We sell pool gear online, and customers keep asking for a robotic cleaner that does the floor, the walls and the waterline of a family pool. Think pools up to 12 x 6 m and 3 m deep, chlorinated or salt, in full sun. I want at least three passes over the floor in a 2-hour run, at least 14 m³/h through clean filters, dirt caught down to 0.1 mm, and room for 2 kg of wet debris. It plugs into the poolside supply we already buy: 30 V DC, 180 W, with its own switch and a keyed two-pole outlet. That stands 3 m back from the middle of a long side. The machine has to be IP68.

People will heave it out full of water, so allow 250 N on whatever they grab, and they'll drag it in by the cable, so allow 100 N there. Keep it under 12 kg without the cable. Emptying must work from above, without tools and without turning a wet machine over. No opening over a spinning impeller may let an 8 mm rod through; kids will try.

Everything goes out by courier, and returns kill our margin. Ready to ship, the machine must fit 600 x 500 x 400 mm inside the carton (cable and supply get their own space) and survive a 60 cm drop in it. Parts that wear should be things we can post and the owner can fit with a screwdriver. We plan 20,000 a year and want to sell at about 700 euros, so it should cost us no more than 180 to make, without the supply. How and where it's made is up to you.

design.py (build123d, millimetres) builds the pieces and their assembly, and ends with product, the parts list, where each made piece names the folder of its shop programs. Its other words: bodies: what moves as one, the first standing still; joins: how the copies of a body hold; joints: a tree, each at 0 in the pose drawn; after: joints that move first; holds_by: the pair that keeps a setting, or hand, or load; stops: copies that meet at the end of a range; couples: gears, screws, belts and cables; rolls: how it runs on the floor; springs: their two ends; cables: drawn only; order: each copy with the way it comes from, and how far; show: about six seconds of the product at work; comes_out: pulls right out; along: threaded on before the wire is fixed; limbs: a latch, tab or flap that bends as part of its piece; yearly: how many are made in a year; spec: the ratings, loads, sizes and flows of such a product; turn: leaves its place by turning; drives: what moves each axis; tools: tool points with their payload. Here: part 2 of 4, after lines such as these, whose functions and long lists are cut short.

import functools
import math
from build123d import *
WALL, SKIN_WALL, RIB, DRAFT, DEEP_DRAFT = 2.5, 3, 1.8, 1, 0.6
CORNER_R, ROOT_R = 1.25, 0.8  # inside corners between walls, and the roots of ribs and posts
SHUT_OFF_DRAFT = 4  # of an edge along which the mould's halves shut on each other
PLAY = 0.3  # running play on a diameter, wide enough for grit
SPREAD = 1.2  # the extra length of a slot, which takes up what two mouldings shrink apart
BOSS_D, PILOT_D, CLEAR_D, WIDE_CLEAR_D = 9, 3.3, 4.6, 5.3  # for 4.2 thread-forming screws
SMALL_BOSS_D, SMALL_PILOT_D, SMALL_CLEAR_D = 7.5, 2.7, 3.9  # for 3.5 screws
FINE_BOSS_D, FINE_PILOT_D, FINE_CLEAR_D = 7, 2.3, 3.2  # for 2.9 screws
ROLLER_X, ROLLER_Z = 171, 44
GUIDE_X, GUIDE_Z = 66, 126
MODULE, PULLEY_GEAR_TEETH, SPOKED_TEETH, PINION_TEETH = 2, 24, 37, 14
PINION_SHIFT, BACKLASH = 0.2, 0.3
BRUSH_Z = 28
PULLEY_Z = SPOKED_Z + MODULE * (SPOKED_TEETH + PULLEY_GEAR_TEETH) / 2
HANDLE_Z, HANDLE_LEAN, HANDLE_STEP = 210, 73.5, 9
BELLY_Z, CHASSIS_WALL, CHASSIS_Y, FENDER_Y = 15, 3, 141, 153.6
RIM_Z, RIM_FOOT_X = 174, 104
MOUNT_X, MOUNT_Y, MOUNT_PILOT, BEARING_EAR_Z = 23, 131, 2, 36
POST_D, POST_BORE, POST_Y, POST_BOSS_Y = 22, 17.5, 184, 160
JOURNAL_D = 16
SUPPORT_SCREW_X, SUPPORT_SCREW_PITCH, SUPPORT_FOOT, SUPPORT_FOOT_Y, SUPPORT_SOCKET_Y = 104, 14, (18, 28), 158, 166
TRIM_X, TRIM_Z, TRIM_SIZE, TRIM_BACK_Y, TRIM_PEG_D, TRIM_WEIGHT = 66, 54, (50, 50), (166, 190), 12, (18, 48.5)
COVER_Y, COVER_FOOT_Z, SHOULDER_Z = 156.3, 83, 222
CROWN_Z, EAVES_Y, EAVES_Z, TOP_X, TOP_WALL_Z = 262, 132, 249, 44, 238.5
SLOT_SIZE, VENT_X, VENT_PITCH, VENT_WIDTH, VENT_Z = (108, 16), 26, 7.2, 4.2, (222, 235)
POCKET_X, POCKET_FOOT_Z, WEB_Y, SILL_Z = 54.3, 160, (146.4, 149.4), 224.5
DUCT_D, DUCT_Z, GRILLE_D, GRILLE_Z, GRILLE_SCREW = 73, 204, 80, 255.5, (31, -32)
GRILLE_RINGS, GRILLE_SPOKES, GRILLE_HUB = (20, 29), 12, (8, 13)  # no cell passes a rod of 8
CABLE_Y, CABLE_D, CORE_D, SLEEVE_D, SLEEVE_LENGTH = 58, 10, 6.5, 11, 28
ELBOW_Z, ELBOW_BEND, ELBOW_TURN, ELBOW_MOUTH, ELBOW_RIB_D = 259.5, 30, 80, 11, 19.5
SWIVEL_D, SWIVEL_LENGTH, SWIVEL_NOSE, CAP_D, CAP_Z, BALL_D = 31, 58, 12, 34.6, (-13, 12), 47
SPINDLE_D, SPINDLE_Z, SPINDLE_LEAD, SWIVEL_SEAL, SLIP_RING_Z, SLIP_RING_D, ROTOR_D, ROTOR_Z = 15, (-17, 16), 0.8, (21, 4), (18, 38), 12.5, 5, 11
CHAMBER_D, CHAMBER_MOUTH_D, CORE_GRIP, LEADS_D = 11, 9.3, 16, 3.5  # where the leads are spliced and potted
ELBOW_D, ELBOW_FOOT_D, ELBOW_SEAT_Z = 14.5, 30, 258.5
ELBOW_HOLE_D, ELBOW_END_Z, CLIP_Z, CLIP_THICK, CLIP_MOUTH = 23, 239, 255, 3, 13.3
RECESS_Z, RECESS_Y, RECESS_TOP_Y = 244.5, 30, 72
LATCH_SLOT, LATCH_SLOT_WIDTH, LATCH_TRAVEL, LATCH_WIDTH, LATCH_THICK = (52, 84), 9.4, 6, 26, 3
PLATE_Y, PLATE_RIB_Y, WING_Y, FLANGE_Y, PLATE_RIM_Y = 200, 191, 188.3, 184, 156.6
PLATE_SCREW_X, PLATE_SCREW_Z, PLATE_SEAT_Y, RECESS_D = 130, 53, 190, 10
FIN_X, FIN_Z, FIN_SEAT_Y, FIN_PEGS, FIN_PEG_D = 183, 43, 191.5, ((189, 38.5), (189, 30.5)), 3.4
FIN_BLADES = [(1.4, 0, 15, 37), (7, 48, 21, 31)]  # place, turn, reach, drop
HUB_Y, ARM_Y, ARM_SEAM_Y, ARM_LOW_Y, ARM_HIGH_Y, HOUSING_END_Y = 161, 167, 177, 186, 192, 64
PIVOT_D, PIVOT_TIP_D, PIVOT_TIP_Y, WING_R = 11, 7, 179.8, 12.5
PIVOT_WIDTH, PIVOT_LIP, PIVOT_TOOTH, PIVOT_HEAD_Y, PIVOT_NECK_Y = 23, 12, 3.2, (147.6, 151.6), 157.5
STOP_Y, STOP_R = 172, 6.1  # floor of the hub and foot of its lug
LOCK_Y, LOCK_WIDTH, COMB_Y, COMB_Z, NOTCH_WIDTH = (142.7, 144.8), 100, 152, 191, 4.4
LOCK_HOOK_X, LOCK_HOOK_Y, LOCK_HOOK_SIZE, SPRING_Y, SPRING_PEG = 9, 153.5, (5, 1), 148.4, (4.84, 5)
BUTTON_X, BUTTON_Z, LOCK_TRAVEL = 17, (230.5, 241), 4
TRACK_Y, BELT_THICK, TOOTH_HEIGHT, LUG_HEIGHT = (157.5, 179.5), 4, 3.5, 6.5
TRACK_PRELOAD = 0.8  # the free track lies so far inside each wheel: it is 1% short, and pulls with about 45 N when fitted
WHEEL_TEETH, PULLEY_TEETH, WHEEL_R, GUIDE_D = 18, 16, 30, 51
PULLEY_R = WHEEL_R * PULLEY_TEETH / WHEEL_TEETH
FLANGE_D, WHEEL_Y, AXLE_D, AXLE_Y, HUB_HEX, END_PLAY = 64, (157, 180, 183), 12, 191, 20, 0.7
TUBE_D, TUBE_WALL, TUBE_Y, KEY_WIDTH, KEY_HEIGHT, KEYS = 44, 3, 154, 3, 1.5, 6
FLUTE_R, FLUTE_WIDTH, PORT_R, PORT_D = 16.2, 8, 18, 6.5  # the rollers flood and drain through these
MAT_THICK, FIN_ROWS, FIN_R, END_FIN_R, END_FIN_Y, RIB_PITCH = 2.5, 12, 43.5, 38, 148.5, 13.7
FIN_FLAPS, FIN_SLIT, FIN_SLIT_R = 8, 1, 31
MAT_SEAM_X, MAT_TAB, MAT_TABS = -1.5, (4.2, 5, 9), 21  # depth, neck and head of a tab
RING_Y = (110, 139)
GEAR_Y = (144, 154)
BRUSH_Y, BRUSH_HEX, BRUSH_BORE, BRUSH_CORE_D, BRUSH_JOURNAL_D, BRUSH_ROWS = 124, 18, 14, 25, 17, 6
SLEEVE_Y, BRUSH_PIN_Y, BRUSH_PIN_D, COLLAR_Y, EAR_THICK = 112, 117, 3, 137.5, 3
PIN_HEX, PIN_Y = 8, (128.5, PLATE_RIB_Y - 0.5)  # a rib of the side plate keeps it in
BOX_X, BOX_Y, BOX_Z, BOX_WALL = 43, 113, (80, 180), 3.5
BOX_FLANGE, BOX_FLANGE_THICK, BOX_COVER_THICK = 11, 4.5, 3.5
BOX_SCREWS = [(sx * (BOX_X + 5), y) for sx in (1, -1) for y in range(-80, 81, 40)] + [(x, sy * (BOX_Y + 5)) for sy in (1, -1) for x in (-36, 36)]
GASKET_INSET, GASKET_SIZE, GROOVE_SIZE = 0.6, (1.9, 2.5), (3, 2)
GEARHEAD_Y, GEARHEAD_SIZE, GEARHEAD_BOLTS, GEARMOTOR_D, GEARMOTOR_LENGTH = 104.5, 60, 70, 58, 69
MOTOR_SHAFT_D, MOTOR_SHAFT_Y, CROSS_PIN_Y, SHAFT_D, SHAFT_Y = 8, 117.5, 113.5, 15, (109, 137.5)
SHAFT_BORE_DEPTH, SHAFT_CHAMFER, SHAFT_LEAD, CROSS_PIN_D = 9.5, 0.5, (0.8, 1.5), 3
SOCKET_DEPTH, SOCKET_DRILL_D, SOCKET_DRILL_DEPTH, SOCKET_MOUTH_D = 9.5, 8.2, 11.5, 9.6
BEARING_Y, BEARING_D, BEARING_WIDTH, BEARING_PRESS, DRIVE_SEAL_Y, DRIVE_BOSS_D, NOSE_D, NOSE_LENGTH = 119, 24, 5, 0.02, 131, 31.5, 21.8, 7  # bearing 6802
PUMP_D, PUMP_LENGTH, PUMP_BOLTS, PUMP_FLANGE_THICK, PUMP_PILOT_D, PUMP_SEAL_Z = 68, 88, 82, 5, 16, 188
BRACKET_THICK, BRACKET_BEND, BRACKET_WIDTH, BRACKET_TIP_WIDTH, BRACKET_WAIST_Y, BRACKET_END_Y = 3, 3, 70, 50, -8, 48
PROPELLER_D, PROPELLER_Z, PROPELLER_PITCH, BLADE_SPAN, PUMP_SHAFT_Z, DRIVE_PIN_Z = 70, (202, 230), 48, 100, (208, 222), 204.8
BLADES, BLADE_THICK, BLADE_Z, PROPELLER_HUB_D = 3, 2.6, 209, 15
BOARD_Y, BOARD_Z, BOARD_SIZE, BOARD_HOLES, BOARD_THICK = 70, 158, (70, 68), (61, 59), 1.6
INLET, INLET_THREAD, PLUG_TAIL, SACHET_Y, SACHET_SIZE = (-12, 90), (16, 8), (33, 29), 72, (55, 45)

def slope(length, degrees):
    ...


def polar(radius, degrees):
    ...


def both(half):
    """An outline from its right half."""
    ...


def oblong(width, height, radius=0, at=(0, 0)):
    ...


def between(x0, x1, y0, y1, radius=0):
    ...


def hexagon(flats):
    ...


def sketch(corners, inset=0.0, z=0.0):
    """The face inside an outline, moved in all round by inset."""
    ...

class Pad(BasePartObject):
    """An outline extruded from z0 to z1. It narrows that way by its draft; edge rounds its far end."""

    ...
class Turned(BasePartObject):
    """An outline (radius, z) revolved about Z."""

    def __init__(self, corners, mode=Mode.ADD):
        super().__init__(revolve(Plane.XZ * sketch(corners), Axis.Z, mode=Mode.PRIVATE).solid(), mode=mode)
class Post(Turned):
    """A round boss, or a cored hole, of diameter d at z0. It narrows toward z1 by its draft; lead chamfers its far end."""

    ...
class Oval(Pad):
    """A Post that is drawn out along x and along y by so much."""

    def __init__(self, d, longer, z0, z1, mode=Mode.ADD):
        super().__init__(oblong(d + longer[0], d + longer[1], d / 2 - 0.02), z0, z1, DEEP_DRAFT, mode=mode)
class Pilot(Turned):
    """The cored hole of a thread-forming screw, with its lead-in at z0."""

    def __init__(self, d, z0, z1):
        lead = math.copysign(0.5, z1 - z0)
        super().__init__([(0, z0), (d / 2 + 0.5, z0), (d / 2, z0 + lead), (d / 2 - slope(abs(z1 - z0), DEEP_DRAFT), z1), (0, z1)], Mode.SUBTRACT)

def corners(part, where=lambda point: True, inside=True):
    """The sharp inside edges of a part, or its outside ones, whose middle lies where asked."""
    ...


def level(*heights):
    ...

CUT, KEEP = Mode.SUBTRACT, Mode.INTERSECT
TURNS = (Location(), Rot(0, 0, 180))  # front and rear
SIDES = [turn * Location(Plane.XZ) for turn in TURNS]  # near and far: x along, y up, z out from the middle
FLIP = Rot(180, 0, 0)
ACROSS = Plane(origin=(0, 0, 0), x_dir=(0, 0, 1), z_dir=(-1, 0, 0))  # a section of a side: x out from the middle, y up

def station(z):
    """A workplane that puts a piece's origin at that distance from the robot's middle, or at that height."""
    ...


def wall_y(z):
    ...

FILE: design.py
def make_pivot():
    """Its flat neck rides in the cover's slot; the wings are the handle's stops."""
    neck, half = SLOT_SIZE[1] / 2 - 0.12, PIVOT_WIDTH / 2
    with BuildPart(station(PIVOT_HEAD_Y[1])) as pivot:
        Pad(between(-WING_R, WING_R, -0.17, neck - 0.1), PIVOT_HEAD_Y[1], STOP_Y - PLAY, DEEP_DRAFT)
        Post(2 * WING_R, PIVOT_HEAD_Y[1], STOP_Y, mode=KEEP)
        Post(2 * neck - 0.3, PIVOT_HEAD_Y[1], HUB_Y - PLAY)
        Pad(between(-half, half, -neck, neck, 2), PIVOT_HEAD_Y[1], PIVOT_NECK_Y, DEEP_DRAFT)
        Pad(between(-half - 1.5, half + 1.5, -PIVOT_LIP, neck, 0.8), PIVOT_HEAD_Y[1], PIVOT_HEAD_Y[0], DEEP_DRAFT)
        Pad(oblong(NOTCH_WIDTH - 1, 2 * PIVOT_TOOTH, 0.8, (0, -PIVOT_LIP)), PIVOT_HEAD_Y[1], PIVOT_HEAD_Y[0] + 0.5)
        Post(PIVOT_D, HUB_Y - PLAY, ARM_SEAM_Y - PLAY, lead=0.4)
        Post(PIVOT_TIP_D, ARM_SEAM_Y - PLAY, PIVOT_TIP_Y)
        Pad(oblong(PIVOT_WIDTH - 6, 2 * neck - 6, 1.5), PIVOT_HEAD_Y[0], PIVOT_NECK_Y - 3, DEEP_DRAFT, mode=CUT)
        Pad(oblong(5, 7.4, 2.4, (0, 1.2)), PIVOT_HEAD_Y[0], ARM_Y - 3, DEEP_DRAFT, mode=CUT)
        Pad(oblong(PIVOT_WIDTH - 8, 2.6, 1.2, (0, 4.3)), PIVOT_HEAD_Y[0], STOP_Y - 3, DEEP_DRAFT, mode=CUT)
        Pilot(PILOT_D, PIVOT_TIP_Y, ARM_Y - 1)
    return pivot.part


def lock_windows():
    """The mould reaches behind peg and hooks through these; they widen to the back, downward and to both sides."""
    with BuildPart() as windows:
        peg = (between(-3, 3, COMB_Z - SPRING_PEG[1] - 1, COMB_Z + 0.2), SPRING_Y)
        hooks = [(oblong(LOCK_HOOK_SIZE[0] + 1, 4, 0, (sx * LOCK_HOOK_X, BUTTON_Z[0] - 1.8)), LOCK_HOOK_Y) for sx in (1, -1)]
        for outline, reach in (peg, *hooks):
            grow, draft = (slope(reach - LOCK_Y[0], lean) for lean in (SHUT_OFF_DRAFT, DEEP_DRAFT))
            loft([Pos(0, draft - grow) * sketch(outline, -grow, LOCK_Y[0]), sketch(outline, 0, reach)], ruled=True)
    return windows.part


def make_handle_lock():
    """Pressed down, its comb lets go of the pivot's tooth. Until the chassis backs it, it hangs on the cover's sill by two hooks, with its spring tight on a peg."""
    back, front = LOCK_Y
    foot, tips = RIM_Z + LOCK_TRAVEL, HANDLE_Z - PIVOT_LIP
    with BuildPart(Plane(origin=(0, -HANDLE_Z, -back))) as lock:
        Pad(between(-LOCK_WIDTH / 2, LOCK_WIDTH / 2, foot, BUTTON_Z[0] + 2, 4), back, front, 0)
        Pad(between(-POCKET_X - 0.3, POCKET_X + 0.3, foot, foot + 12, 2), back, front, 0)  # ears that run between the cover's ribs
        Pad(between(-BUTTON_X, BUTTON_X, *BUTTON_Z, 1.5), back, COVER_Y, DEEP_DRAFT, edge=1)
        Pad(between(-BUTTON_X, BUTTON_X, *BUTTON_Z, 3), back, COVER_Y - WALL, DEEP_DRAFT, 2.2, mode=CUT)
        Pad(between(-LOCK_WIDTH / 2 + 1, LOCK_WIDTH / 2 - 1, COMB_Z, COMB_Z + 3), front, COMB_Y, DEEP_DRAFT)
        with Locations((0, tips - 2.5)), GridLocations(HANDLE_STEP, 0, 11, 1):
            Pad(oblong(HANDLE_STEP - NOTCH_WIDTH, 5, 1), front, COMB_Y - 0.2, DEEP_DRAFT)
        for sx in (1, -1):  # cheeks of the spring
            Pad(between(sx * 4.3 - 1, sx * 4.3 + 1, foot + 0.2, COMB_Z + 1), front, COMB_Y - 0.2)
        add(lock_windows(), mode=CUT)
        with GridLocations(2 * LOCK_HOOK_X, 0, 2, 1):
            Pad(oblong(LOCK_HOOK_SIZE[0], 2 * LOCK_HOOK_SIZE[1], 0, (0, BUTTON_Z[0])), LOCK_HOOK_Y, COVER_Y - 1, 0)
        with Locations(Pos(0, COMB_Z, SPRING_Y) * Rot(90, 0, 0)):
            Post(SPRING_PEG[0], -1, SPRING_PEG[1], 0, lead=0.8)
        with Locations(ACROSS):  # lead-in for the bulkhead
            Pad([(back, foot + 3), (back - 1, foot - 1), (back + 1.2, foot - 1)], -POCKET_X - 1, POCKET_X + 1, 0, mode=CUT)
    return lock.part


# Lid latch

LATCH_SCREW_X, LATCH_SPRING_X, LATCH_SPRING_D = LATCH_SLOT[0] + 4, LATCH_SLOT[0] + 8, 3.4
KEEPER_Z, KEEPER_THICK = RECESS_Z - SKIN_WALL - 0.2, 2


def make_lid_latch():
    top, half = RECESS_Z + LATCH_THICK, LATCH_SLOT_WIDTH / 2 - 0.15
    with BuildPart(Plane(origin=(-LATCH_SCREW_X, 0, -RECESS_Z))) as latch:
        Pad(between(TOP_X - 3.5, LATCH_SLOT[1] + 2, -LATCH_WIDTH / 2, LATCH_WIDTH / 2, 2), RECESS_Z, top, 3)
        Pad(oblong(2.6, LATCH_WIDTH - 2, 1, (LATCH_SCREW_X, 0)), top, top + 5.5, 3)
        Pad(between(LATCH_SLOT[0], LATCH_SLOT[1] - LATCH_TRAVEL, -half, half), RECESS_Z, KEEPER_Z, 0)
        Pad(between(LATCH_SPRING_X, LATCH_SLOT[1] + 0.5, -2, 2), KEEPER_Z - 1, RECESS_Z + 0.6, 0, mode=CUT)
        with Locations((LATCH_SCREW_X, 0)):
            Post(FINE_BOSS_D, top, top + 5.4, 3)
            Pilot(FINE_PILOT_D, KEEPER_Z, top + 3.8)
    return latch.part


def make_latch_keeper():
    """Holds the latch in the lid's slot and cages its spring."""
    with BuildPart(Plane(origin=(-LATCH_SCREW_X, 0, -KEEPER_Z))) as keeper:
        Pad(between(LATCH_SLOT[0] - 1, LATCH_SLOT[1] + 1, -8, 8, 2), KEEPER_Z, KEEPER_Z - KEEPER_THICK, 0)
        Pad(between(LATCH_SPRING_X, LATCH_SLOT[1] + 2, -2, 2), KEEPER_Z, KEEPER_Z - 0.4, 0, mode=CUT)
        with Locations((LATCH_SCREW_X, 0)):
            Post(FINE_CLEAR_D, KEEPER_Z, KEEPER_Z - KEEPER_THICK, 0, mode=CUT)
    return keeper.part


# Soft trim

def make_corner_fin(hand=1):
    """Keeps the corner off the wall: a tapering pad with two blades, on two barbed pegs."""
    out = PLATE_Y - FIN_SEAT_Y
    with BuildPart() as fin:
        loft([sketch([(0.2, 0), (reach, 0), (reach - 3, -deep, deep / 2), (0.2, -deep, 1)], z=z) for z, reach, deep in ((-0.2, 20, out), (-18, 13, out - 2), (-33, 7, 4))], ruled=True)
        for x, turn, reach, drop in FIN_BLADES:
            with Locations(Pos(x, -1.2) * Rot(0, 0, turn) * Location(Plane.YZ)):
                Pad([(0, -1), (-out + 1, -1), (-reach, -drop, 1), (0, -22)], -1.1, 1.1, 0)
        with Locations(Plane.XZ):
            Pad([(2.2, -1.2, 1), (15.5, -1.2, 1), (10, -17, 1), (2.2, -17, 1)], 0, out / 2, 3, mode=CUT)
        for x, z in FIN_PEGS:
            with Locations(Pos(x - FIN_X, 0, z - FIN_Z) * Rot(-90, 0, 0)):
                Turned([(0, -out / 2), (FIN_PEG_D / 2, -out / 2), (FIN_PEG_D / 2, SKIN_WALL), (FIN_PEG_D / 2 + 0.6, SKIN_WALL), (FIN_PEG_D / 2 - 0.5, SKIN_WALL + 2), (0, SKIN_WALL + 2)])
        if hand < 0:
            mirror(about=Plane.YZ, mode=Mode.REPLACE)
    return fin.part


def make_left_corner_fin():
    return make_corner_fin(-1)


def make_grille():
    """The outlet, flush in the top."""
    top = CROWN_Z - 0.8
    with BuildPart(station(GRILLE_Z)) as grille:
        for outer, inner in ((GRILLE_D, DUCT_D + 1), *((2 * r + RIB, 2 * r - RIB) for r in GRILLE_RINGS)):
            Turned([(inner / 2, GRILLE_Z), (outer / 2, GRILLE_Z), (outer / 2 - 0.15, top), (inner / 2 + 0.15, top)])
        with PolarLocations(0, GRILLE_SPOKES):
            Pad(between(4, DUCT_D / 2 + 1.5, -0.9, 0.9), GRILLE_Z, top)
        Post(GRILLE_HUB[1], GRILLE_Z, top, DRAFT)
        Post(GRILLE_HUB[0], GRILLE_Z, top - 2, DRAFT, mode=CUT)
        with Locations(*TURNS), Locations(GRILLE_SCREW):
            Post(11, GRILLE_Z, GRILLE_Z + WALL)
            Post(SMALL_CLEAR_D, GRILLE_Z, top, 0, mode=CUT)
    return grille.part


# Cable fittings

def elbow_plane(degrees):
    """Across the elbow, so far round its bend."""
    x, z = polar(ELBOW_BEND, degrees)
    return Pos(x - ELBOW_BEND, 0, z) * Rot(0, -degrees, 0)


def elbow_tube(d):
    with BuildPart() as tube:
        revolve(Face(Wire.make_circle(d / 2)), Axis((-ELBOW_BEND, 0, 0), (0, -1, 0)), ELBOW_TURN)
        Post(d, 0, ELBOW_END_Z - ELBOW_Z, 0)
        with Locations(elbow_plane(ELBOW_TURN)):
            Post(d, 0, ELBOW_MOUTH, 0)
    return tube.part


def make_cable_elbow():
    """An ear clamp squeezes its tail onto the cable. Its collar hands the cable's pull to the clip."""
    seat, under, hole = ELBOW_SEAT_Z - ELBOW_Z, CLIP_Z - ELBOW_Z, ELBOW_HOLE_D / 2
    with BuildPart() as elbow:
        add(elbow_tube(ELBOW_D))
        Post(ELBOW_HOLE_D - 1, under - CLIP_THICK, under - CLIP_THICK - 4, 0, lead=1)  # collar
        Turned([(0, seat - 2), (hole - 0.4, seat - 2), (hole + 0.3, seat - 1.4), (hole + 0.3, seat),
                (ELBOW_FOOT_D / 2, seat), (ELBOW_FOOT_D / 2, seat + 5, 2), (ELBOW_RIB_D / 2, seat + 5.5), (ELBOW_RIB_D / 2 - 0.5, seat + 8), (0, seat + 8)])
        with Locations(*(elbow_plane(a) for a in (32, 54, 76))):
            Turned([(0, -2), (ELBOW_RIB_D / 2, -2, 1), (ELBOW_RIB_D / 2, 2, 1), (0, 2)])
        with Locations(elbow_plane(ELBOW_TURN)):
            Turned([(0, 4), (ELBOW_RIB_D / 2 - 1, 4, 1), (ELBOW_RIB_D / 2 - 1, ELBOW_MOUTH, 1), (0, ELBOW_MOUTH)])
        with Locations(*(elbow_plane(a) * Location(Plane.XZ) for a in (21, 43, 65))):  # windows that let it bend
            Pad(oblong(7, 4.5, 1), -12, 12, 0, mode=CUT)
        add(elbow_tube(CABLE_D + 0.1), mode=CUT)
    return elbow.part


def make_cable_clip():
    """A fork that snaps round the elbow under the cover. It is pulled off by its tab, without a tool."""
    with BuildPart() as clip:
        Pad(between(-12, 16, -14, 14, 3), 0, -CLIP_THICK)
        Pad(between(13, 15.5, -9, 9, 1), -CLIP_THICK, -CLIP_THICK - 6)
        Post(ELBOW_D + 0.1, 0, -CLIP_THICK, 0, mode=CUT)
        Pad([(0, -CLIP_MOUTH / 2), (0, CLIP_MOUTH / 2), (-6, CLIP_MOUTH / 2), (-13, 9), (-13, -9), (-6, -CLIP_MOUTH / 2)], 0, -CLIP_THICK, 0, mode=CUT)
    return clip.part


def barrel_chamber():
    """The room behind the slip ring in which its leads are spliced to the cable."""
    end = SWIVEL_LENGTH + SWIVEL_NOSE
    with BuildPart() as chamber:
        Post(CHAMBER_D + 0.4, SLIP_RING_Z[1], end - WALL)
        Post(CHAMBER_MOUTH_D, end - WALL, end, 0)
    return chamber.part


def spindle_chamber(top):
    tip, end = SPINDLE_Z
    with BuildPart() as chamber:
        Post(CHAMBER_D, end, tip + 2)
        Post(CHAMBER_MOUTH_D, tip + 2, tip, 0)
        Post(CHAMBER_D + 1, top, end + 1, 0, mode=CUT)
    return chamber.part


def make_swivel_barrel():
    """Its tapered end is cemented into the cap."""
    seat, bore = SPINDLE_Z[1] + PLAY, SWIVEL_D - 2 * WALL
    with BuildPart() as barrel:
        Post(SWIVEL_D, CAP_Z[1], SWIVEL_LENGTH, lead=2)
        Post(SWIVEL_D, CAP_Z[1], 0, lead=0.5)
        Post(17, SWIVEL_LENGTH, SWIVEL_LENGTH + SWIVEL_NOSE, 5, lead=1)
        Post(bore, 0, SWIVEL_LENGTH - WALL, lead=1, mode=CUT)
        # The slip ring's seat, whose mouth stops the spindle short of it, and ribs that hold the bearing in the cap
        Post(SLIP_RING_D + 2 * WALL + 0.5, SWIVEL_LENGTH - 1, seat)
        with PolarLocations(0, 4):
            Pad(between(BEARING_D / 2 - 1.8, bore / 2 + 1, -1.1, 1.1), seat, 0, DEEP_DRAFT)
            Pad(between(SLIP_RING_D / 2 + 1, bore / 2 + 1, -1.6, 1.6), SWIVEL_LENGTH - WALL, seat, DEEP_DRAFT)
        Post(SLIP_RING_D + 0.5, seat, SLIP_RING_Z[1], mode=CUT)
        add(barrel_chamber(), mode=CUT)
    return barrel.part


def make_swivel_cap(stock=0.0):
    """stock is what the mould leaves in the bearing's seat."""
    tip, skirt = CAP_Z
    r, seal_foot = CAP_D / 2, -BEARING_WIDTH - SWIVEL_SEAL[1]
    with BuildPart() as cap:
        Turned([(0, skirt), (r, skirt), (r - slope(skirt + 1.5, DRAFT), -1.5), (r - 4.5, seal_foot - 1, 2), (10, tip + 1), (9.5, tip), (0, tip)])
        with PolarLocations(r - 0.8, 12):
            Pad(oblong(2, 2), skirt, -1)
        Post(SWIVEL_D + 0.1, skirt, 0, mode=CUT)
        # Seats of bearing 6802 and of the lip seal, and a bush that steadies the spindle
        Post(BEARING_D - BEARING_PRESS - 2 * stock, 0, -BEARING_WIDTH, DEEP_DRAFT if stock else 0, mode=CUT)
        Post(SWIVEL_SEAL[0] - 0.15, -BEARING_WIDTH, seal_foot, mode=CUT)
        Post(SPINDLE_D + 0.4, seal_foot, tip, mode=CUT)
    return cap.part


def make_swivel_spindle(stock=0.0):
    """Its flange hands the cable's pull to the bearing. stock is what the mould leaves where bearing and seal sit."""
    tip, end = SPINDLE_Z
    with BuildPart() as spindle:
        Post(SPINDLE_D + 2.8, 0, 2)
        Post(SPINDLE_D + BEARING_PRESS + 2 * stock, 0, tip, DEEP_DRAFT if stock else 0, SPINDLE_LEAD)
        Post(SPINDLE_D + 0.6, 2, end)
        add(spindle_chamber(end), mode=CUT)
    return spindle.part


def make_barrel_potting():
    """It seals the splices and anchors the cable behind the chamber's mouth."""
    end = SWIVEL_LENGTH + SWIVEL_NOSE
    with BuildPart() as resin:
        add(barrel_chamber())
        Post(CORE_D, end, end - CORE_GRIP, 0, mode=CUT)
        Post(LEADS_D, end, SLIP_RING_Z[1], 0, mode=CUT)
    return resin.part


def make_spindle_potting():
    """As in the barrel. Being soft, it also turns the slip ring's rotor without loading it."""
    tip, end = SPINDLE_Z
    with BuildPart() as resin:
        add(spindle_chamber(end - 1))
        Post(CORE_D, tip, tip + CORE_GRIP, 0, mode=CUT)
        Post(LEADS_D, tip, end, 0, mode=CUT)
        Post(ROTOR_D, ROTOR_Z, end, 0, mode=CUT)
    return resin.part


def make_cable_float():
    with BuildPart() as ball:
        Sphere(BALL_D / 2)
        with Locations(Location(), FLIP):
            Post(CABLE_D + 0.6, BALL_D / 2, 0, DRAFT, mode=CUT)
    return ball.part


# Track: its pitch line runs clockwise over the pulley, under the guide wheels and round the rollers

GUIDE_R = GUIDE_D / 2 + LUG_HEIGHT + BELT_THICK / 2
TRACK_WHEELS = [(x, z, way * (r - TRACK_PRELOAD)) for x, z, r, way in (
    (0, PULLEY_Z, PULLEY_R, 1), (GUIDE_X, GUIDE_Z, GUIDE_R, -1), (ROLLER_X, ROLLER_Z, WHEEL_R, 1), (-ROLLER_X, ROLLER_Z, WHEEL_R, 1), (-GUIDE_X, GUIDE_Z, GUIDE_R, -1))]


def track_runs():
    """Each wheel's wrap and the straight after it: (wheel, heading onto it, heading off it, length of the straight)."""
    straights = []
    for a, b in zip(TRACK_WHEELS, [*TRACK_WHEELS[1:], TRACK_WHEELS[0]]):
        span = math.dist(a[:2], b[:2])
        lean = math.asin((a[2] - b[2]) / span)
        straights.append((math.atan2(b[1] - a[1], b[0] - a[0]) - lean, span * math.cos(lean)))
    runs = []
    for k, (wheel, (off, length)) in enumerate(zip(TRACK_WHEELS, straights)):
        way = math.copysign(1, wheel[2])
        runs.append((wheel, off + way * (way * (straights[k - 1][0] - off) % math.tau), off, length))
    return runs


def on_wheel(wheel, heading, out=0.0):
    return Vector(wheel[0] - (wheel[2] + out) * math.sin(heading), wheel[1] + (wheel[2] + out) * math.cos(heading))


TRACK_LENGTH = sum(wheel[2] * (onto - off) + length for wheel, onto, off, length in track_runs())
FITTED_LENGTH = TRACK_LENGTH + TRACK_PRELOAD * sum(abs(onto - off) for _, onto, off, _ in track_runs())
TRACK_TEETH = 2 * round(FITTED_LENGTH / (math.tau * WHEEL_R / WHEEL_TEETH) / 2)


def track_teeth():
    """The place of each tooth, from the one on top of the pulley; x runs along the track and y out of it."""
    places = []
    for k in range(TRACK_TEETH):
        left = (k * TRACK_LENGTH / TRACK_TEETH + TRACK_WHEELS[0][2] * ((track_runs()[0][1] + math.pi) % math.tau - math.pi)) % TRACK_LENGTH
        for wheel, onto, off, length in track_runs():
            wrap = wheel[2] * (onto - off)
            if left <= wrap + length:
                heading = onto - min(left, wrap) / wheel[2]
                point = on_wheel(wheel, heading) + Vector(math.cos(off), math.sin(off)) * max(left - wrap, 0)
                places.append(Location(point, math.degrees(heading)))
                break
            left -= wrap + length
    return places


def track_face(out):
    arcs = [[on_wheel(wheel, heading, out) for heading in (onto, (onto + off) / 2, off)] for wheel, onto, off, _ in track_runs()]
    return Face(Wire([edge for arc, following in zip(arcs, [*arcs[1:], arcs[0]]) for edge in (Edge.make_three_point_arc(*arc[::-1]), Edge.make_line(following[0], arc[2]))]))


def make_track():
    """Drawn and moulded at its free length. Stretched onto the wheels, it has their pitch."""
    half = BELT_THICK / 2
    with BuildPart() as track:
        with BuildSketch():
            add(track_face(half))
            add(track_face(-half), mode=CUT)
            with Locations(*track_teeth()):
                add(sketch(both([(1.6, -half - TOOTH_HEIGHT), (3.4, 0)])))
            with Locations(*track_teeth()[::2]):
                add(sketch(both([(3, 0), (1.8, half + LUG_HEIGHT, 1)])))
        extrude(amount=TRACK_Y[1] - TRACK_Y[0])
    return track.part


def toothed_rim(pitch_r, teeth, z0, z1):
    """A wheel for the track, with a groove on +x."""
    r = pitch_r - BELT_THICK / 2
    Post(2 * r + slope(abs(z1 - z0), DEEP_DRAFT), z0, z1)
    with PolarLocations(0, teeth):
        Pad([(r - TOOTH_HEIGHT - 0.3, -1.9), (r + 1, -3.9), (r + 1, 3.9), (r - TOOTH_HEIGHT - 0.3, 1.9)], z1, z0, DEEP_DRAFT, -0.2, mode=CUT)
    Post(2 * (r - TOOTH_HEIGHT - 2.3), z1, z0, mode=CUT)


def in_pockets(pitch_r):
    """Between the hub and the toothed rim."""
    return lambda point: math.hypot(point.X, point.Y) < pitch_r - BELT_THICK / 2 - TOOTH_HEIGHT - 2


def gear_sketch(teeth, shift, inset):
    """Involute teeth of 20 degrees, one of them on +x, moved in all round by inset."""
    pressure, pitch = math.radians(20), MODULE * teeth / 2
    base, root, tip = pitch * math.cos(pressure), pitch + MODULE * (shift - 1.25) - inset, pitch + MODULE * (shift + 1) - inset
    involute = lambda angle: math.tan(angle) - angle
    thick = (MODULE * (math.pi / 2 + 2 * shift * math.tan(pressure)) - BACKLASH / 2) / (2 * pitch) + involute(pressure) - inset / base
    start = max(base, root)
    flank = [(r, math.degrees(thick - involute(math.acos(base / r)))) for r in (start + (tip - start) * (k / 5) ** 1.5 for k in range(6))]
    edges = []
    for k in range(teeth):
        a, foot = 360 * k / teeth, flank[0][1]
        edges += [Edge.make_spline([polar(r, a + side * half) for r, half in flank]) for side in (-1, 1)]
        edges.append(Edge.make_three_point_arc(*(polar(tip, a + side * flank[-1][1]) for side in (-1, 0, 1))))
        edges.append(Edge.make_three_point_arc(polar(root, a + foot), polar(root, a + 180 / teeth), polar(root, a + 360 / teeth - foot)))
        if root < base:
            edges += [Edge.make_line(polar(root, a + side * foot), polar(base, a + side * foot)) for side in (-1, 1)]
    return Face(Wire(edges))


def gear_ring(teeth, shift, wide, narrow):
    """Drafted teeth. Gears that mesh taper opposite ways, so that their flanks bear along the whole width."""
    lean = slope(abs(narrow - wide), DEEP_DRAFT) / 2
    add(loft([Pos(0, 0, z) * gear_sketch(teeth, shift, inset) for z, inset in ((wide, -lean), (narrow, lean))], ruled=True, mode=Mode.PRIVATE))


# Side drive

PULLEY_TIP_D, PULLEY_TIP_Y, RETAINER_Y, SOCKET_END_Y = 14, 189, WHEEL_Y[1] + 1, 170


def make_pulley(broached=True):
    """Its socket is broached parallel, so that the flats of the pin drive it along the socket's whole length."""
    disc, mouth = MODULE * (PULLEY_GEAR_TEETH + 2 + 2 * PINION_SHIFT) + 0.4, wall_y(PULLEY_Z) - CHASSIS_WALL
    with BuildPart(station(GEAR_Y[1])) as pulley:
        toothed_rim(PULLEY_R, PULLEY_TEETH, WHEEL_Y[0], WHEEL_Y[1])
        gear_ring(PULLEY_GEAR_TEETH, PINION_SHIFT, GEAR_Y[1], GEAR_Y[0])
        Post(disc - 13.5, GEAR_Y[0], GEAR_Y[1], DRAFT, mode=CUT)
        Post(disc, GEAR_Y[1], WHEEL_Y[0])
        Post(JOURNAL_D - 0.1, GEAR_Y[1], mouth, lead=0.5)
        Post(JOURNAL_D + 0.6, WHEEL_Y[0], RETAINER_Y - PLAY)
        Post(PULLEY_TIP_D, WHEEL_Y[1], PULLEY_TIP_Y, lead=0.5)
        with PolarLocations(0, 4):
            Pad(between(6, PULLEY_R - 6.8, -1.1, 1.1), *WHEEL_Y[:2], DEEP_DRAFT)
        fillet(corners(pulley.part, lambda point: in_pockets(PULLEY_R)(point) and 0 < point.Z < WHEEL_Y[1] - GEAR_Y[1] - 3), CORNER_R)
        fillet(corners(pulley.part, lambda point: level(0)(point) and JOURNAL_D / 2 + 1 < math.hypot(point.X, point.Y) < disc / 2 - 6), CORNER_R)
        Pad(hexagon(PIN_HEX), mouth, SOCKET_END_Y, DEEP_DRAFT, mode=CUT)
        if broached:
            Pad(hexagon(PIN_HEX + 0.1), mouth, SOCKET_END_Y, 0, mode=CUT)
        Turned([(0, mouth), (PIN_HEX / 2 + 1.1, mouth), (PIN_HEX / 2 - 0.1, mouth + 1.2), (0, mouth + 1.2)], CUT)
        Post(PIN_HEX + 2, PULLEY_TIP_Y, SOCKET_END_Y, mode=CUT)
    return pulley.part


def make_guide_wheel():
    web, top = sum(TRACK_Y) / 2, RETAINER_Y - PLAY
    foot = wall_y(RIM_Z) + PLAY
    with BuildPart(station(web)) as wheel:
        for end, hub_end, face in ((TRACK_Y[0], foot, web - WALL / 2), (top, top, web + WALL / 2)):
            Post(GUIDE_D, web, end)
            Post(GUIDE_D - 2 * WALL, end, face, mode=CUT)
            Post(POST_D + 5.4, web, hub_end)
        fillet(corners(wheel.part), CORNER_R)
        Post(POST_D + PLAY, foot, top, mode=CUT)
        Post(POST_D + PLAY + 2 * ROOT_R, foot, foot + 1, 45, mode=CUT)  # clears the post's root
    return wheel.part


def make_spoked_gear():
    rim, top = MODULE * (SPOKED_TEETH - 2.5 - 2 * PINION_SHIFT) - 4.6, POST_BOSS_Y - PLAY
    with BuildPart(station(GEAR_Y[0])) as gear:
        gear_ring(SPOKED_TEETH, -PINION_SHIFT, GEAR_Y[0], GEAR_Y[1])
        Post(rim, GEAR_Y[1], GEAR_Y[0] + WALL, DRAFT, mode=CUT)
        with PolarLocations(0, 10):
            Pad(between(POST_D / 2 + 1, rim / 2 + 1, -RIB / 2, RIB / 2), GEAR_Y[0] + 1, GEAR_Y[1])
        Post(POST_D + 5.6, GEAR_Y[0], top)
        fillet(corners(gear.part, lambda point: math.hypot(point.X, point.Y) < rim / 2 + 0.5), ROOT_R)
        Post(POST_D + 5.6, GEAR_Y[0], wall_y(RIM_Z) + PLAY)
        Post(POST_D + PLAY, CHASSIS_Y, top, mode=CUT)
    return gear.part


def retainer_cloud(z0, z1, inset, mode=Mode.ADD):
    Pad(between(-GUIDE_X, GUIDE_X, GUIDE_Z - 22, GUIDE_Z + 14), z0, z1, inset=inset, mode=mode)
    for x, z, d in ((0, PULLEY_Z, 69), (GUIDE_X, GUIDE_Z, GUIDE_D), (-GUIDE_X, GUIDE_Z, GUIDE_D)):
        with Locations((x, z)):
            Post(d - 2 * inset, z0, z1, DRAFT, mode=mode)


def make_wheel_retainer():
    """Sits on the guide posts and carries the pulley's outer journal; the side plate holds it in."""
    with BuildPart(station(RETAINER_Y)) as retainer:
        retainer_cloud(RETAINER_Y, RETAINER_Y + 6, 0)
        retainer_cloud(RETAINER_Y + 6, RETAINER_Y + WALL, 1.8, CUT)
        with Locations((0, PULLEY_Z)):
            Post(PULLEY_TIP_D + 5, RETAINER_Y, PULLEY_TIP_Y)
            Post(PULLEY_TIP_D + PLAY, RETAINER_Y, PULLEY_TIP_Y, mode=CUT)
        with Locations((GUIDE_X, GUIDE_Z), (-GUIDE_X, GUIDE_Z)):
            Post(POST_D + 0.5, POST_Y + 2, PLATE_Y - SKIN_WALL)
        with Locations((GUIDE_X, GUIDE_Z)):  # one seat is round, the other a slot
            Post(POST_D + 4, RETAINER_Y, POST_Y + 2)
            Post(POST_D - 0.7, RETAINER_Y, POST_Y, mode=CUT)
        with Locations((-GUIDE_X, GUIDE_Z)):
            Oval(POST_D + 4, (SPREAD, 0), RETAINER_Y, POST_Y + 2)
            Oval(POST_D - 0.7, (SPREAD, 0), RETAINER_Y, POST_Y, CUT)
        with Locations((GUIDE_X, GUIDE_Z), (-GUIDE_X, GUIDE_Z)):
            Post(POST_BORE, PLATE_Y - SKIN_WALL, POST_Y, mode=CUT)
    return retainer.part


def make_trim_float():
    """It lifts the gearmotor's side under water. It has a foot on each peg, and its back bridges the spoked gear."""
    width, height = TRIM_SIZE
    foot = wall_y(TRIM_Z + height / 2)
    with BuildPart(station(TRIM_BACK_Y[0])) as block:
        Pad(oblong(2 * TRIM_X + width, height, 4), *TRIM_BACK_Y, edge=3)
        with GridLocations(2 * TRIM_X, 0, 2, 1):
            Pad(oblong(width, height, 4), TRIM_BACK_Y[0], foot)
            Post(TRIM_PEG_D - 0.4, foot, foot + 35, mode=CUT)
    return block.part


def make_trim_weight():
    """Two of them, on the other side's pegs, leave the flooded robot level and 0.4 kg heavier than water, light enough to climb. The side plate holds them on."""
    with BuildPart() as weight:
        Post(TRIM_WEIGHT[0], 0, TRIM_WEIGHT[1], 0)
        Post(TRIM_PEG_D + 0.1, 0, TRIM_WEIGHT[1], 0, mode=CUT)
    return weight.part


SUPPORT_THICK = 3


def make_roller_support():
    """Reaches through the loop of the track and carries the roller's axle and the side plate."""
    root, boss, top = SUPPORT_SCREW_X - ROLLER_X, PLATE_SCREW_X - ROLLER_X, FLANGE_Y + SUPPORT_THICK
    arm = [(root - 9, -14, 4), (14, -14, 13.9), (14, 14, 13.9), (root - 9, 14, 4)]
    with BuildPart(station(FLANGE_Y)) as support:
        Pad(arm, FLANGE_Y, top + 1)
        Pad(arm, top + 1, top - 0.5, inset=2.2, mode=CUT)
        Pad(oblong(*SUPPORT_FOOT, 4, (root, 0)), FLANGE_Y, SUPPORT_FOOT_Y - 2, DEEP_DRAFT)
        Pad(oblong(13.4, 23.4, 2, (root, 0)), top, SUPPORT_FOOT_Y + WALL, DEEP_DRAFT, mode=CUT)
        Post(AXLE_D + 6, FLANGE_Y, AXLE_Y)
        Post(AXLE_D + 6, FLANGE_Y, WHEEL_Y[2] + END_PLAY)
        Post(AXLE_D + 0.2, WHEEL_Y[2], AXLE_Y, mode=CUT)
        for sz in (1, -1):
            with Locations((root, sz * SUPPORT_SCREW_PITCH / 2)):
                Post(BOSS_D - 0.1, SUPPORT_FOOT_Y - 2, SUPPORT_FOOT_Y, 0, mode=CUT)
                Post(CLEAR_D, SUPPORT_FOOT_Y, top, 0, mode=CUT)
            with Locations((boss, sz * (PLATE_SCREW_Z - ROLLER_Z))):
                Post(BOSS_D, FLANGE_Y, PLATE_SEAT_Y)
                Post(BOSS_D, FLANGE_Y, PLATE_SEAT_Y - 18)
                Pilot(PILOT_D, PLATE_SEAT_Y, PLATE_SEAT_Y - 15.5)
    return support.part


# Rollers

def tube_section():
    with BuildSketch() as section:
        Circle(TUBE_D / 2)
        Circle(TUBE_D / 2 - TUBE_WALL, mode=CUT)
        with PolarLocations(TUBE_D / 2 - TUBE_WALL, KEYS):  # keys
            Rectangle(2 * KEY_HEIGHT, KEY_WIDTH)
    return section.sketch


def make_roller_tube():
    with BuildPart() as tube:
        extrude(tube_section(), TUBE_Y, both=True)
    return tube.part

def make_roller_hub():
    """Flutes between the keys run through its flange: the tube floods to the top of its bore, and drains on lifting."""
    bore, start = TUBE_D - 2 * TUBE_WALL, TUBE_Y - 24
    with BuildPart(station(TUBE_Y)) as hub:
        Post(bore - 0.1, TUBE_Y, start, lead=0.6)
        with PolarLocations(bore / 2, KEYS):
            Pad(oblong(2 * KEY_HEIGHT + 0.8, KEY_WIDTH + 0.7), start, TUBE_Y, DEEP_DRAFT, mode=CUT)
        Post(FLANGE_D, TUBE_Y, WHEEL_Y[0], lead=0.8)
        Turned([(FLANGE_D / 2, TUBE_Y), (FLANGE_D / 2 - WALL, TUBE_Y), (FLANGE_D / 2 - WALL + 0.1, END_FIN_Y + 1), (FLANGE_D / 2 - 0.1, END_FIN_Y + 1)])
        Pad(hexagon(HUB_HEX), WHEEL_Y[0], WHEEL_Y[1] - PLAY, DEEP_DRAFT)
        Post(AXLE_D, WHEEL_Y[1] - PLAY, AXLE_Y, lead=0.8)
        with PolarLocations(0, KEYS, 180 / KEYS):
            Pad(between(FLUTE_R, bore / 2 + 0.5, -FLUTE_WIDTH / 2, FLUTE_WIDTH / 2), start, TUBE_Y, DEEP_DRAFT, -0.25, mode=CUT)
            Pad(between(FLUTE_R, bore / 2 + 0.5, -FLUTE_WIDTH / 2, FLUTE_WIDTH / 2), TUBE_Y, WHEEL_Y[0], 0, 0.05, mode=CUT)
        Post(2 * FLUTE_R - 4.4, start, TUBE_Y, mode=CUT)
        Post(HUB_HEX - 4.5, TUBE_Y, WHEEL_Y[1] - 3, mode=CUT)
        Post(AXLE_D - 6, WHEEL_Y[1] - 3, AXLE_Y, mode=CUT)
        fillet(ShapeList(corners(hub.part, level(0, WHEEL_Y[1] - 3 - TUBE_Y))).filter_by(lambda edge: edge.is_closed), CORNER_R)
    return hub.part


def make_track_wheel():
    with BuildPart(station(WHEEL_Y[1])) as wheel:
        toothed_rim(WHEEL_R, WHEEL_TEETH, WHEEL_Y[1], WHEEL_Y[0])
        Post(FLANGE_D, WHEEL_Y[1], WHEEL_Y[2], lead=1)
        Pad(hexagon(HUB_HEX + 5.6), WHEEL_Y[1], WHEEL_Y[0], DEEP_DRAFT)
        with PolarLocations(0, 6):
            Pad(between(HUB_HEX / 2 + 2, WHEEL_R - 6.8, -1.1, 1.1), WHEEL_Y[1], WHEEL_Y[0], DEEP_DRAFT)
        fillet(corners(wheel.part, in_pockets(WHEEL_R)), CORNER_R)
        Pad(hexagon(HUB_HEX + 0.06), WHEEL_Y[0], WHEEL_Y[1], DEEP_DRAFT, mode=CUT)
        Post(AXLE_D + 1.5, WHEEL_Y[2], WHEEL_Y[1], mode=CUT)
        with PolarLocations(PORT_R, KEYS, 180 / KEYS):
            Post(PORT_D, WHEEL_Y[2], WHEEL_Y[1] - CORNER_R, mode=CUT)
    return wheel.part


def mat_seam():
    """The slit between the mat's two edges, with the dovetail tabs that close it."""
    depth, neck, head = MAT_TAB
    tab = [(0, -neck / 2), (depth, -head / 2), (depth, head / 2), (0, neck / 2)]
    edge = [(MAT_SEAM_X + x, (k - (MAT_TABS - 1) / 2) * RIB_PITCH + z) for k in range(MAT_TABS) for x, z in tab]
    half = [(-2 * FIN_R, -TUBE_Y), (MAT_SEAM_X, -TUBE_Y), *edge, (MAT_SEAM_X, TUBE_Y), (-2 * FIN_R, TUBE_Y)]
    with BuildPart() as seam:
        with Locations(Plane.XZ):
            Pad(half, 5 - TUBE_D / 2, -TUBE_D / 2 - MAT_THICK, 0, -FIN_SLIT / 2)
            Pad(half, 5 - TUBE_D / 2, -TUBE_D / 2 - MAT_THICK, 0, FIN_SLIT / 2, mode=CUT)
    return seam.part


def make_brush_mat():
    """It is wrapped round the tube and closed by its tabs, so the owner changes it without tools."""
    root, half = TUBE_D / 2 + MAT_THICK - 0.5, RING_Y[0] - 0.5
    blade = lambda tip: [(root, -1.1), (tip, -0.7), (tip, 0.7), (root, 1.1)]
    with BuildPart() as row:
        Pad(blade(FIN_R), -half, half, 0)
        with Locations(*((0, 0, (k + 0.5) * RIB_PITCH) for k in range(-FIN_FLAPS, FIN_FLAPS))):
            Pad([(root - 0.3, -4), (FIN_R - 6, -3.4), (FIN_R - 0.5, 0), (FIN_R - 6, 3.4), (root - 0.3, 4)], -0.6, 0.6, 0)
        with Locations(*((0, 0, (2 * k - FIN_FLAPS) * RIB_PITCH) for k in range(1, FIN_FLAPS))):
            Pad(between(FIN_SLIT_R, FIN_R + 1, -2, 2), -FIN_SLIT / 2, FIN_SLIT / 2, 0, mode=CUT)
        with Locations(Location(), FLIP):
            Pad(blade(END_FIN_R), RING_Y[1] + 0.5, END_FIN_Y, 0)
    with BuildPart() as mat:  # moulded rolled up, not flat
        Post(TUBE_D + 2 * MAT_THICK, -END_FIN_Y, END_FIN_Y, 0)
        add(mat_seam(), mode=CUT)
        with PolarLocations(0, FIN_ROWS, 180 / FIN_ROWS):
            add(row.part)
        Post(TUBE_D - 1, -END_FIN_Y, END_FIN_Y, 0, mode=CUT)  # stretched round the tube
    return mat.part


def make_climbing_ring():
    """Open-cell sponge: it soaks full, gives no lift, and is stretched over the end fins when wet."""
    half, bore = (RING_Y[1] - RING_Y[0]) / 2, TUBE_D / 2 + MAT_THICK - 0.7
    lean = slope(half, DRAFT)
    with BuildPart() as ring:
        Turned([(bore, 0), (bore + lean, -half, 2), (ROLLER_Z - lean, -half, 5), (ROLLER_Z, 0), (ROLLER_Z - lean, half, 5), (bore + lean, half, 2)])
    return ring.part


# Middle brush

def make_brush_tube():
    with BuildPart() as tube:
        Pad(hexagon(BRUSH_HEX), -BRUSH_Y, BRUSH_Y, 0)
        Pad(hexagon(BRUSH_BORE), -BRUSH_Y, BRUSH_Y, 0, mode=CUT)
        with Locations((0, 0, BRUSH_PIN_Y), (0, 0, -BRUSH_PIN_Y)), Locations(Plane.XZ):
            Post(BRUSH_PIN_D + 0.1, -BRUSH_HEX, BRUSH_HEX, 0, mode=CUT)
    return tube.part


def make_brush_sleeve():
    root, tip = BRUSH_CORE_D / 2 - 0.5, BRUSH_Z - 0.1
    with BuildPart() as sleeve:
        with PolarLocations(0, BRUSH_ROWS, 30):
            Pad([(root, -1.1), (tip, -0.7), (tip, 0.7), (root, 1.1)], 0, SLEEVE_Y, 0)
        with Locations(*((0, 0, k * SLEEVE_Y / 8) for k in range(1, 8))):
            Turned([(root + 5, -1), (tip + 1, -1), (tip + 1, 1), (root + 5, 1)], CUT)
        Post(BRUSH_CORE_D, 0, SLEEVE_Y, 0)
        Pad(hexagon(BRUSH_HEX - 0.4), 0, SLEEVE_Y, 0, mode=CUT)
    return sleeve.part


def brush_stub(end, drilled):
    """A journal with its hexagonal plug, hollow from the outer end."""
    Post(BRUSH_JOURNAL_D + slope(2 * (end - MOUNT_Y), DEEP_DRAFT), end, BRUSH_Y)
    Pad(hexagon(BRUSH_BORE - 0.06), BRUSH_Y, BRUSH_Y - 20, DEEP_DRAFT)
    Post(BRUSH_JOURNAL_D - 5.5, GEAR_Y[1], BRUSH_Y + WALL, mode=CUT)
    Post(BRUSH_BORE - 5.5, BRUSH_Y + WALL, BRUSH_Y - 17.5, mode=CUT)
    if drilled:
        with Locations(Pos(0, 0, BRUSH_PIN_Y) * Location(Plane.XZ)):
            Post(BRUSH_PIN_D - 0.03, -BRUSH_HEX, BRUSH_HEX, 0, mode=CUT)


def make_brush_pinion(drilled=True):
    with BuildPart(station(GEAR_Y[1])) as pinion:
        gear_ring(PINION_TEETH, PINION_SHIFT, GEAR_Y[1], GEAR_Y[0])
        Post(BRUSH_JOURNAL_D + 2, GEAR_Y[1], GEAR_Y[0] + WALL, mode=CUT)
        brush_stub(GEAR_Y[0], drilled)
    return pinion.part


def make_brush_journal(drilled=True):
    with BuildPart(station(COLLAR_Y)) as journal:
        Post(BRUSH_JOURNAL_D + 6, COLLAR_Y, COLLAR_Y + WALL)
        brush_stub(COLLAR_Y, drilled)
    return journal.part


def make_brush_bearing():
    ear = BEARING_EAR_Z - BRUSH_Z
    with BuildPart() as bearing:
        for end in (6.2, -6.2):
            Post(BRUSH_JOURNAL_D + 6.5, 0, end)
            Pad(between(-MOUNT_X - 5.5, MOUNT_X + 5.5, ear - EAR_THICK, ear, 0.8), 0, end, DEEP_DRAFT)
        for end in (6.2, -6.2):
            Post(BRUSH_JOURNAL_D + PLAY + 0.1, end, 0, mode=CUT)
        with Locations(Plane.XZ), GridLocations(2 * MOUNT_X, 0, 2, 1):
            Post(CLEAR_D, -ear - 1, -ear + 4, 0, mode=CUT)
    return bearing.part


# Motor unit

BOX = oblong(2 * BOX_X, 2 * BOX_Y, 10)
BOX_CEILING = BOX_Z[1] - BOX_WALL
PUMP_Z = BOX_CEILING - BRACKET_THICK
GEARHEAD_HOLES = [polar(GEARHEAD_BOLTS / 2, a) for a in range(45, 360, 90)]
PUMP_HOLES = [polar(PUMP_BOLTS / 2, a) for a in (90, 225, 315)]
BOARD_SCREWS = [(sx * BOARD_HOLES[0] / 2, BOARD_Y + sy * BOARD_HOLES[1] / 2) for sx in (1, -1) for sy in (1, -1)]


def drive_bores(stock=0.0):
    """Seats of seal 15 x 26 x 7 and bearing 6802, and of the gearhead's pilot."""
    seat, seal, step = (BEARING_D - BEARING_PRESS) / 2 - stock, 12.9, BEARING_Y + BEARING_WIDTH
    with BuildPart() as bores:
        Turned([(0, GEARHEAD_Y - 1), (NOSE_D / 2 + 0.05, GEARHEAD_Y - 1), (NOSE_D / 2 + 0.2, BEARING_Y), (seat, BEARING_Y), (seat, step),
                (seal, step), (seal, DRIVE_SEAL_Y - 0.6), (seal + 0.4, DRIVE_SEAL_Y), (0, DRIVE_SEAL_Y)])
    return bores.part


def make_motor_box(stock=0.0):
    """Only the two shafts and the connector pass through its wall. stock is what the mould leaves in the bearing's seat."""
    foot, top = BOX_Z
    with BuildPart(station(foot)) as box:
        Pad(BOX, foot, top, edge=6)
        Pad(BOX, foot, foot + BOX_FLANGE_THICK, inset=-BOX_FLANGE)
        with GridLocations(2 * BOX_X + 4, 40, 2, 6):  # ribs against the water's pressure
            Pad(oblong(10, 3.4), foot, top - 8, DEEP_DRAFT)
        Post(25.5, top, PUMP_SEAL_Z)
        fillet(corners(box.part), CORNER_R)
        with Locations(*BOX_SCREWS):
            Post(SMALL_BOSS_D, foot, foot + 16.5)
        for x, y in BOX_SCREWS:  # ties from the bosses to the wall
            tie = oblong(6, 2.2, 0, (math.copysign(BOX_X + 1, x), y)) if abs(x) > BOX_X else oblong(2.2, 6, 0, (x, math.copysign(BOX_Y + 1, y)))
            Pad(tie, foot, foot + 16.5, DEEP_DRAFT)
        with Locations(*TURNS), Locations((MOUNT_X, MOUNT_Y), (-MOUNT_X, MOUNT_Y)):
            Pad(between(-7, 7, BOX_Y - 3 - MOUNT_Y, 7, 2), foot, foot + BOX_FLANGE_THICK + 1)
        # The chassis's posts enter the ears: a round seat beside the drive lines it up with its pulley, a slot at the far end keeps the box straight, and the other two stand clear
        seat, ear = BOSS_D - PLAY, foot + BOX_FLANGE_THICK + 1
        with Locations((MOUNT_X, -MOUNT_Y)):
            Post(seat, foot, foot + MOUNT_PILOT, mode=CUT)
            Post(CLEAR_D, foot, ear, mode=CUT)
        with Locations((MOUNT_X, MOUNT_Y)):
            Oval(seat, (0, SPREAD), foot, foot + MOUNT_PILOT, CUT)
            Oval(CLEAR_D, (0, SPREAD), foot, ear, CUT)
        with Locations((-MOUNT_X, MOUNT_Y), (-MOUNT_X, -MOUNT_Y)):
            Post(seat + SPREAD, foot, foot + MOUNT_PILOT, mode=CUT)
            Post(WIDE_CLEAR_D, foot, ear, mode=CUT)
        with Locations(*PUMP_HOLES):
            Post(BOSS_D + 1, top - 1, BOX_CEILING + 16, lead=1)
        with Locations(SIDES[0]), Locations((0, PULLEY_Z)):
            Post(DRIVE_BOSS_D, BOX_Y - 3, DRIVE_SEAL_Y)
        fillet(corners(box.part, lambda point: abs(point.X) < DRIVE_BOSS_D and abs(point.Z + foot - PULLEY_Z) < DRIVE_BOSS_D), CORNER_R)
        Pad(BOX, foot, BOX_CEILING, inset=BOX_WALL, edge=2.5, mode=CUT)
        with Locations(SIDES[0]), Locations((0, PULLEY_Z)):
            add(drive_bores(stock), mode=CUT)
        with BuildPart(mode=CUT):  # gasket groove
            Pad(BOX, 0, GROOVE_SIZE[1], 0, GASKET_INSET - GROOVE_SIZE[0] / 2)
            Pad(BOX, 0, GROOVE_SIZE[1], 0, GASKET_INSET + GROOVE_SIZE[0] / 2, mode=CUT)
        with Locations(*BOX_SCREWS):
            Pilot(SMALL_PILOT_D, foot, foot + 14)
        # Pump: seat of seal 8 x 19 x 7, pilot, and blind holes for its screws
        Turned([(0, BOX_CEILING), (PUMP_PILOT_D / 2 + 0.05, BOX_CEILING), (PUMP_PILOT_D / 2 + 0.05, BOX_CEILING + 2), (5, BOX_CEILING + 2), (5, PUMP_SEAL_Z - 7), (9.4, PUMP_SEAL_Z - 7), (9.4, PUMP_SEAL_Z - 0.6), (9.9, PUMP_SEAL_Z), (0, PUMP_SEAL_Z)], CUT)
        with Locations(*PUMP_HOLES):
            Pilot(PILOT_D + 0.2, BOX_CEILING, BOX_CEILING + 13)
        with Locations(INLET):
            Post(INLET_THREAD[0] + 0.3, BOX_CEILING, top, mode=CUT)  # connector M16 x 1.5
        with Locations(*BOARD_SCREWS):
            Post(FINE_BOSS_D, BOX_CEILING + 1, BOARD_Z)
            Pilot(FINE_PILOT_D, BOARD_Z, BOX_CEILING - 2)
        roots = ShapeList(corners(box.part, level(top - foot, BOX_CEILING - foot))).filter_by(lambda edge: edge.is_closed)
        fillet(roots, ROOT_R)
    return box.part


BRACKET_HOLES = [(0, 0, PUMP_PILOT_D + 0.5), *((x, y, CLEAR_D) for x, y in PUMP_HOLES)]
BRACKET_BORE, BRACKET_FOOT, COUNTERSINK = NOSE_D + 0.4, GEARHEAD_SIZE / 2 + 2, (4.5, 9.2)


def bracket_outline(foot):
    """Its tip is narrow enough to pass between the board's bosses as the gearmotor goes in."""
    half, tip = BRACKET_WIDTH / 2, BRACKET_TIP_WIDTH / 2
    return both([(half, *foot), (half, BRACKET_WAIST_Y, 5), (tip, BRACKET_WAIST_Y + half - tip, 5), (tip, BRACKET_END_Y, 8)])


def make_motor_bracket():
    """It carries both motors inside the box, and spreads their heat over its ceiling. The pilots of the box locate them."""
    outer, axis = GEARHEAD_Y + BRACKET_THICK, PULLEY_Z - BOX_CEILING
    foot, (hole, sink) = axis - BRACKET_FOOT, COUNTERSINK
    with BuildPart() as bracket:
        with Locations(Plane.YZ):
            Pad([(BRACKET_END_Y, 0), (-outer, 0, BRACKET_BEND + BRACKET_THICK), (-outer, foot), (-GEARHEAD_Y, foot),
                 (-GEARHEAD_Y, -BRACKET_THICK, BRACKET_BEND), (BRACKET_END_Y, -BRACKET_THICK)], -BOX_X, BOX_X, 0)
        Pad(bracket_outline((-outer - 1,)), 1, foot - 1, 0, mode=KEEP)
        for x, y, d in BRACKET_HOLES:
            with Locations((x, y)):
                Post(d, 0, -BRACKET_THICK, 0, mode=CUT)
        with Locations(SIDES[0]):
            Pad(between(-BRACKET_WIDTH / 2, BRACKET_WIDTH / 2, foot, 10, 5), -outer, outer + 1, 0, mode=KEEP)
        with Locations(SIDES[0]), Locations((0, axis)):
            Post(BRACKET_BORE, GEARHEAD_Y, outer, 0, mode=CUT)
            with Locations(*GEARHEAD_HOLES):
                Turned([(0, GEARHEAD_Y), (hole / 2, GEARHEAD_Y), (hole / 2, outer - (sink - hole) / 2), (sink / 2, outer), (0, outer)], CUT)
    return bracket.part


def make_box_cover():
    with BuildPart() as cover:
        Pad(BOX, 0, -BOX_COVER_THICK, inset=-BOX_FLANGE)
        for z0, z1, inset in ((0, 3, BOX_WALL + 0.3), (-BOX_COVER_THICK, -10.5, 1)):  # spigot, and a rim against bulging
            Pad(BOX, z0, z1, inset=inset)
            Pad(BOX, z1, z0, inset=inset + 2.2, mode=CUT)
        with Locations((0, SACHET_Y)):  # pocket of the desiccant
            Pad(oblong(*SACHET_SIZE, 4), 0, 6, inset=-2.1)
            Pad(oblong(*SACHET_SIZE, 4), 6, 0, DEEP_DRAFT, mode=CUT)
        with GridLocations(0, 40, 1, 5):
            Pad(oblong(2 * BOX_X - 4, 2.2), -BOX_COVER_THICK, -10)
        Pad(oblong(2.2, 2 * BOX_Y - 4), -BOX_COVER_THICK, -10.5)
        with Locations(*BOX_SCREWS):
            Post(SMALL_CLEAR_D, -BOX_COVER_THICK, 0, mode=CUT)
    return cover.part


def make_box_gasket():
    """Drawn free: the cover squeezes it by a fifth."""
    with BuildPart() as gasket:
        Pad(BOX, 0, -GASKET_SIZE[1], 0, GASKET_INSET - GASKET_SIZE[0] / 2)
        Pad(BOX, 0, -GASKET_SIZE[1], 0, GASKET_INSET + GASKET_SIZE[0] / 2, mode=CUT)
    return gasket.part


def blind_hole(d, mouth, z0, z1):
    """A hole from z0 to z1, with a chamfered mouth and the drill's point."""
    Turned([(0, z0), (mouth / 2, z0), (d / 2, z0 + math.copysign((mouth - d) / 2, z1 - z0)), (d / 2, z1), (0, z1 + math.copysign(slope(d / 2, 31), z1 - z0))], CUT)


def make_output_shaft():
    r, length = SHAFT_D / 2, SHAFT_Y[1] - SHAFT_Y[0]
    with BuildPart() as shaft:
        Turned([(0, 0), (r - SHAFT_CHAMFER, 0), (r, SHAFT_CHAMFER), (r, length - SHAFT_LEAD[1]), (r - SHAFT_LEAD[0], length), (0, length)])
        blind_hole(MOTOR_SHAFT_D, MOTOR_SHAFT_D + 2 * SHAFT_CHAMFER, 0, SHAFT_BORE_DEPTH)
        blind_hole(SOCKET_DRILL_D, SOCKET_MOUTH_D, length, length - SOCKET_DRILL_DEPTH)
        Pad(hexagon(PIN_HEX + 0.1), length, length - SOCKET_DEPTH, 0, mode=CUT)
        with Locations(Pos(0, 0, CROSS_PIN_Y - SHAFT_Y[0]) * Location(Plane.YZ)):
            Post(CROSS_PIN_D - 0.02, -SHAFT_D, SHAFT_D, 0, mode=CUT)
    return shaft.part


def make_hex_pin():
    with BuildPart() as pin:
        Pad(hexagon(PIN_HEX), 0, PIN_Y[1] - PIN_Y[0], 0)
    return pin.part


def helical(r0, r1, low, high):
    """A band that rises with a blade of the propeller; low and high count from the blade's underside."""
    section = Plane.XZ * sketch(between(r0, r1, BLADE_Z + low, BLADE_Z + high))
    return loft([Pos(0, 0, PROPELLER_PITCH * a / 360) * Rot(0, 0, -a) * section for a in range(0, BLADE_SPAN + 1, 10)], mode=Mode.PRIVATE)


def under_blade(r0, r1, high):
    """What lies under a blade, with a leaning step at its upper end."""
    top, deep = BLADE_Z + PROPELLER_PITCH * BLADE_SPAN / 360 + high, 25
    step = extrude(Plane.YZ.offset(r0) * sketch([(0, top), (-slope(deep, SHUT_OFF_DRAFT), top - deep), (0, top - deep)]), r1 - r0, dir=(1, 0, 0), mode=Mode.PRIVATE)
    return helical(r0, r1, high - deep, high) + Rot(0, 0, -BLADE_SPAN) * step


def make_propeller():
    """Left-handed: it lifts the water when it turns anticlockwise, seen from above, and a pin through the shaft drives it by the slot in its foot."""
    foot, top = PROPELLER_Z
    with BuildPart(station(PUMP_SHAFT_Z[0])) as propeller:
        r, waist = PROPELLER_HUB_D / 2, BLADE_Z - 0.5
        Turned([(0, foot), (r - slope(waist - foot, DRAFT), foot), (r, waist), (r - slope(top - waist, DRAFT), top), (0, top)])
        with BuildPart(mode=Mode.PRIVATE) as skirt:  # under a blade the hub is drafted the other way
            Post(2 * r + 1, top, foot)
            add(under_blade(r - 1, r + 2, BLADE_THICK / 2), mode=KEEP)
        with PolarLocations(0, BLADES):
            add(helical(r - 1.5, PROPELLER_D / 2, 0, BLADE_THICK))
            add(skirt.part)
        Post(MOTOR_SHAFT_D + 0.25, foot, PUMP_SHAFT_Z[0] + PLAY, mode=CUT)
        Pad(oblong(PROPELLER_HUB_D + 2, CROSS_PIN_D + 0.15), foot, DRIVE_PIN_Z + CROSS_PIN_D / 2 + PLAY, DEEP_DRAFT, mode=CUT)
        Post(6.35, *PUMP_SHAFT_Z, mode=CUT)
        Post(3.4, PUMP_SHAFT_Z[1], top, 0, mode=CUT)
        Post(9, top, PUMP_SHAFT_Z[1] + WALL, mode=CUT)
    return propeller.part
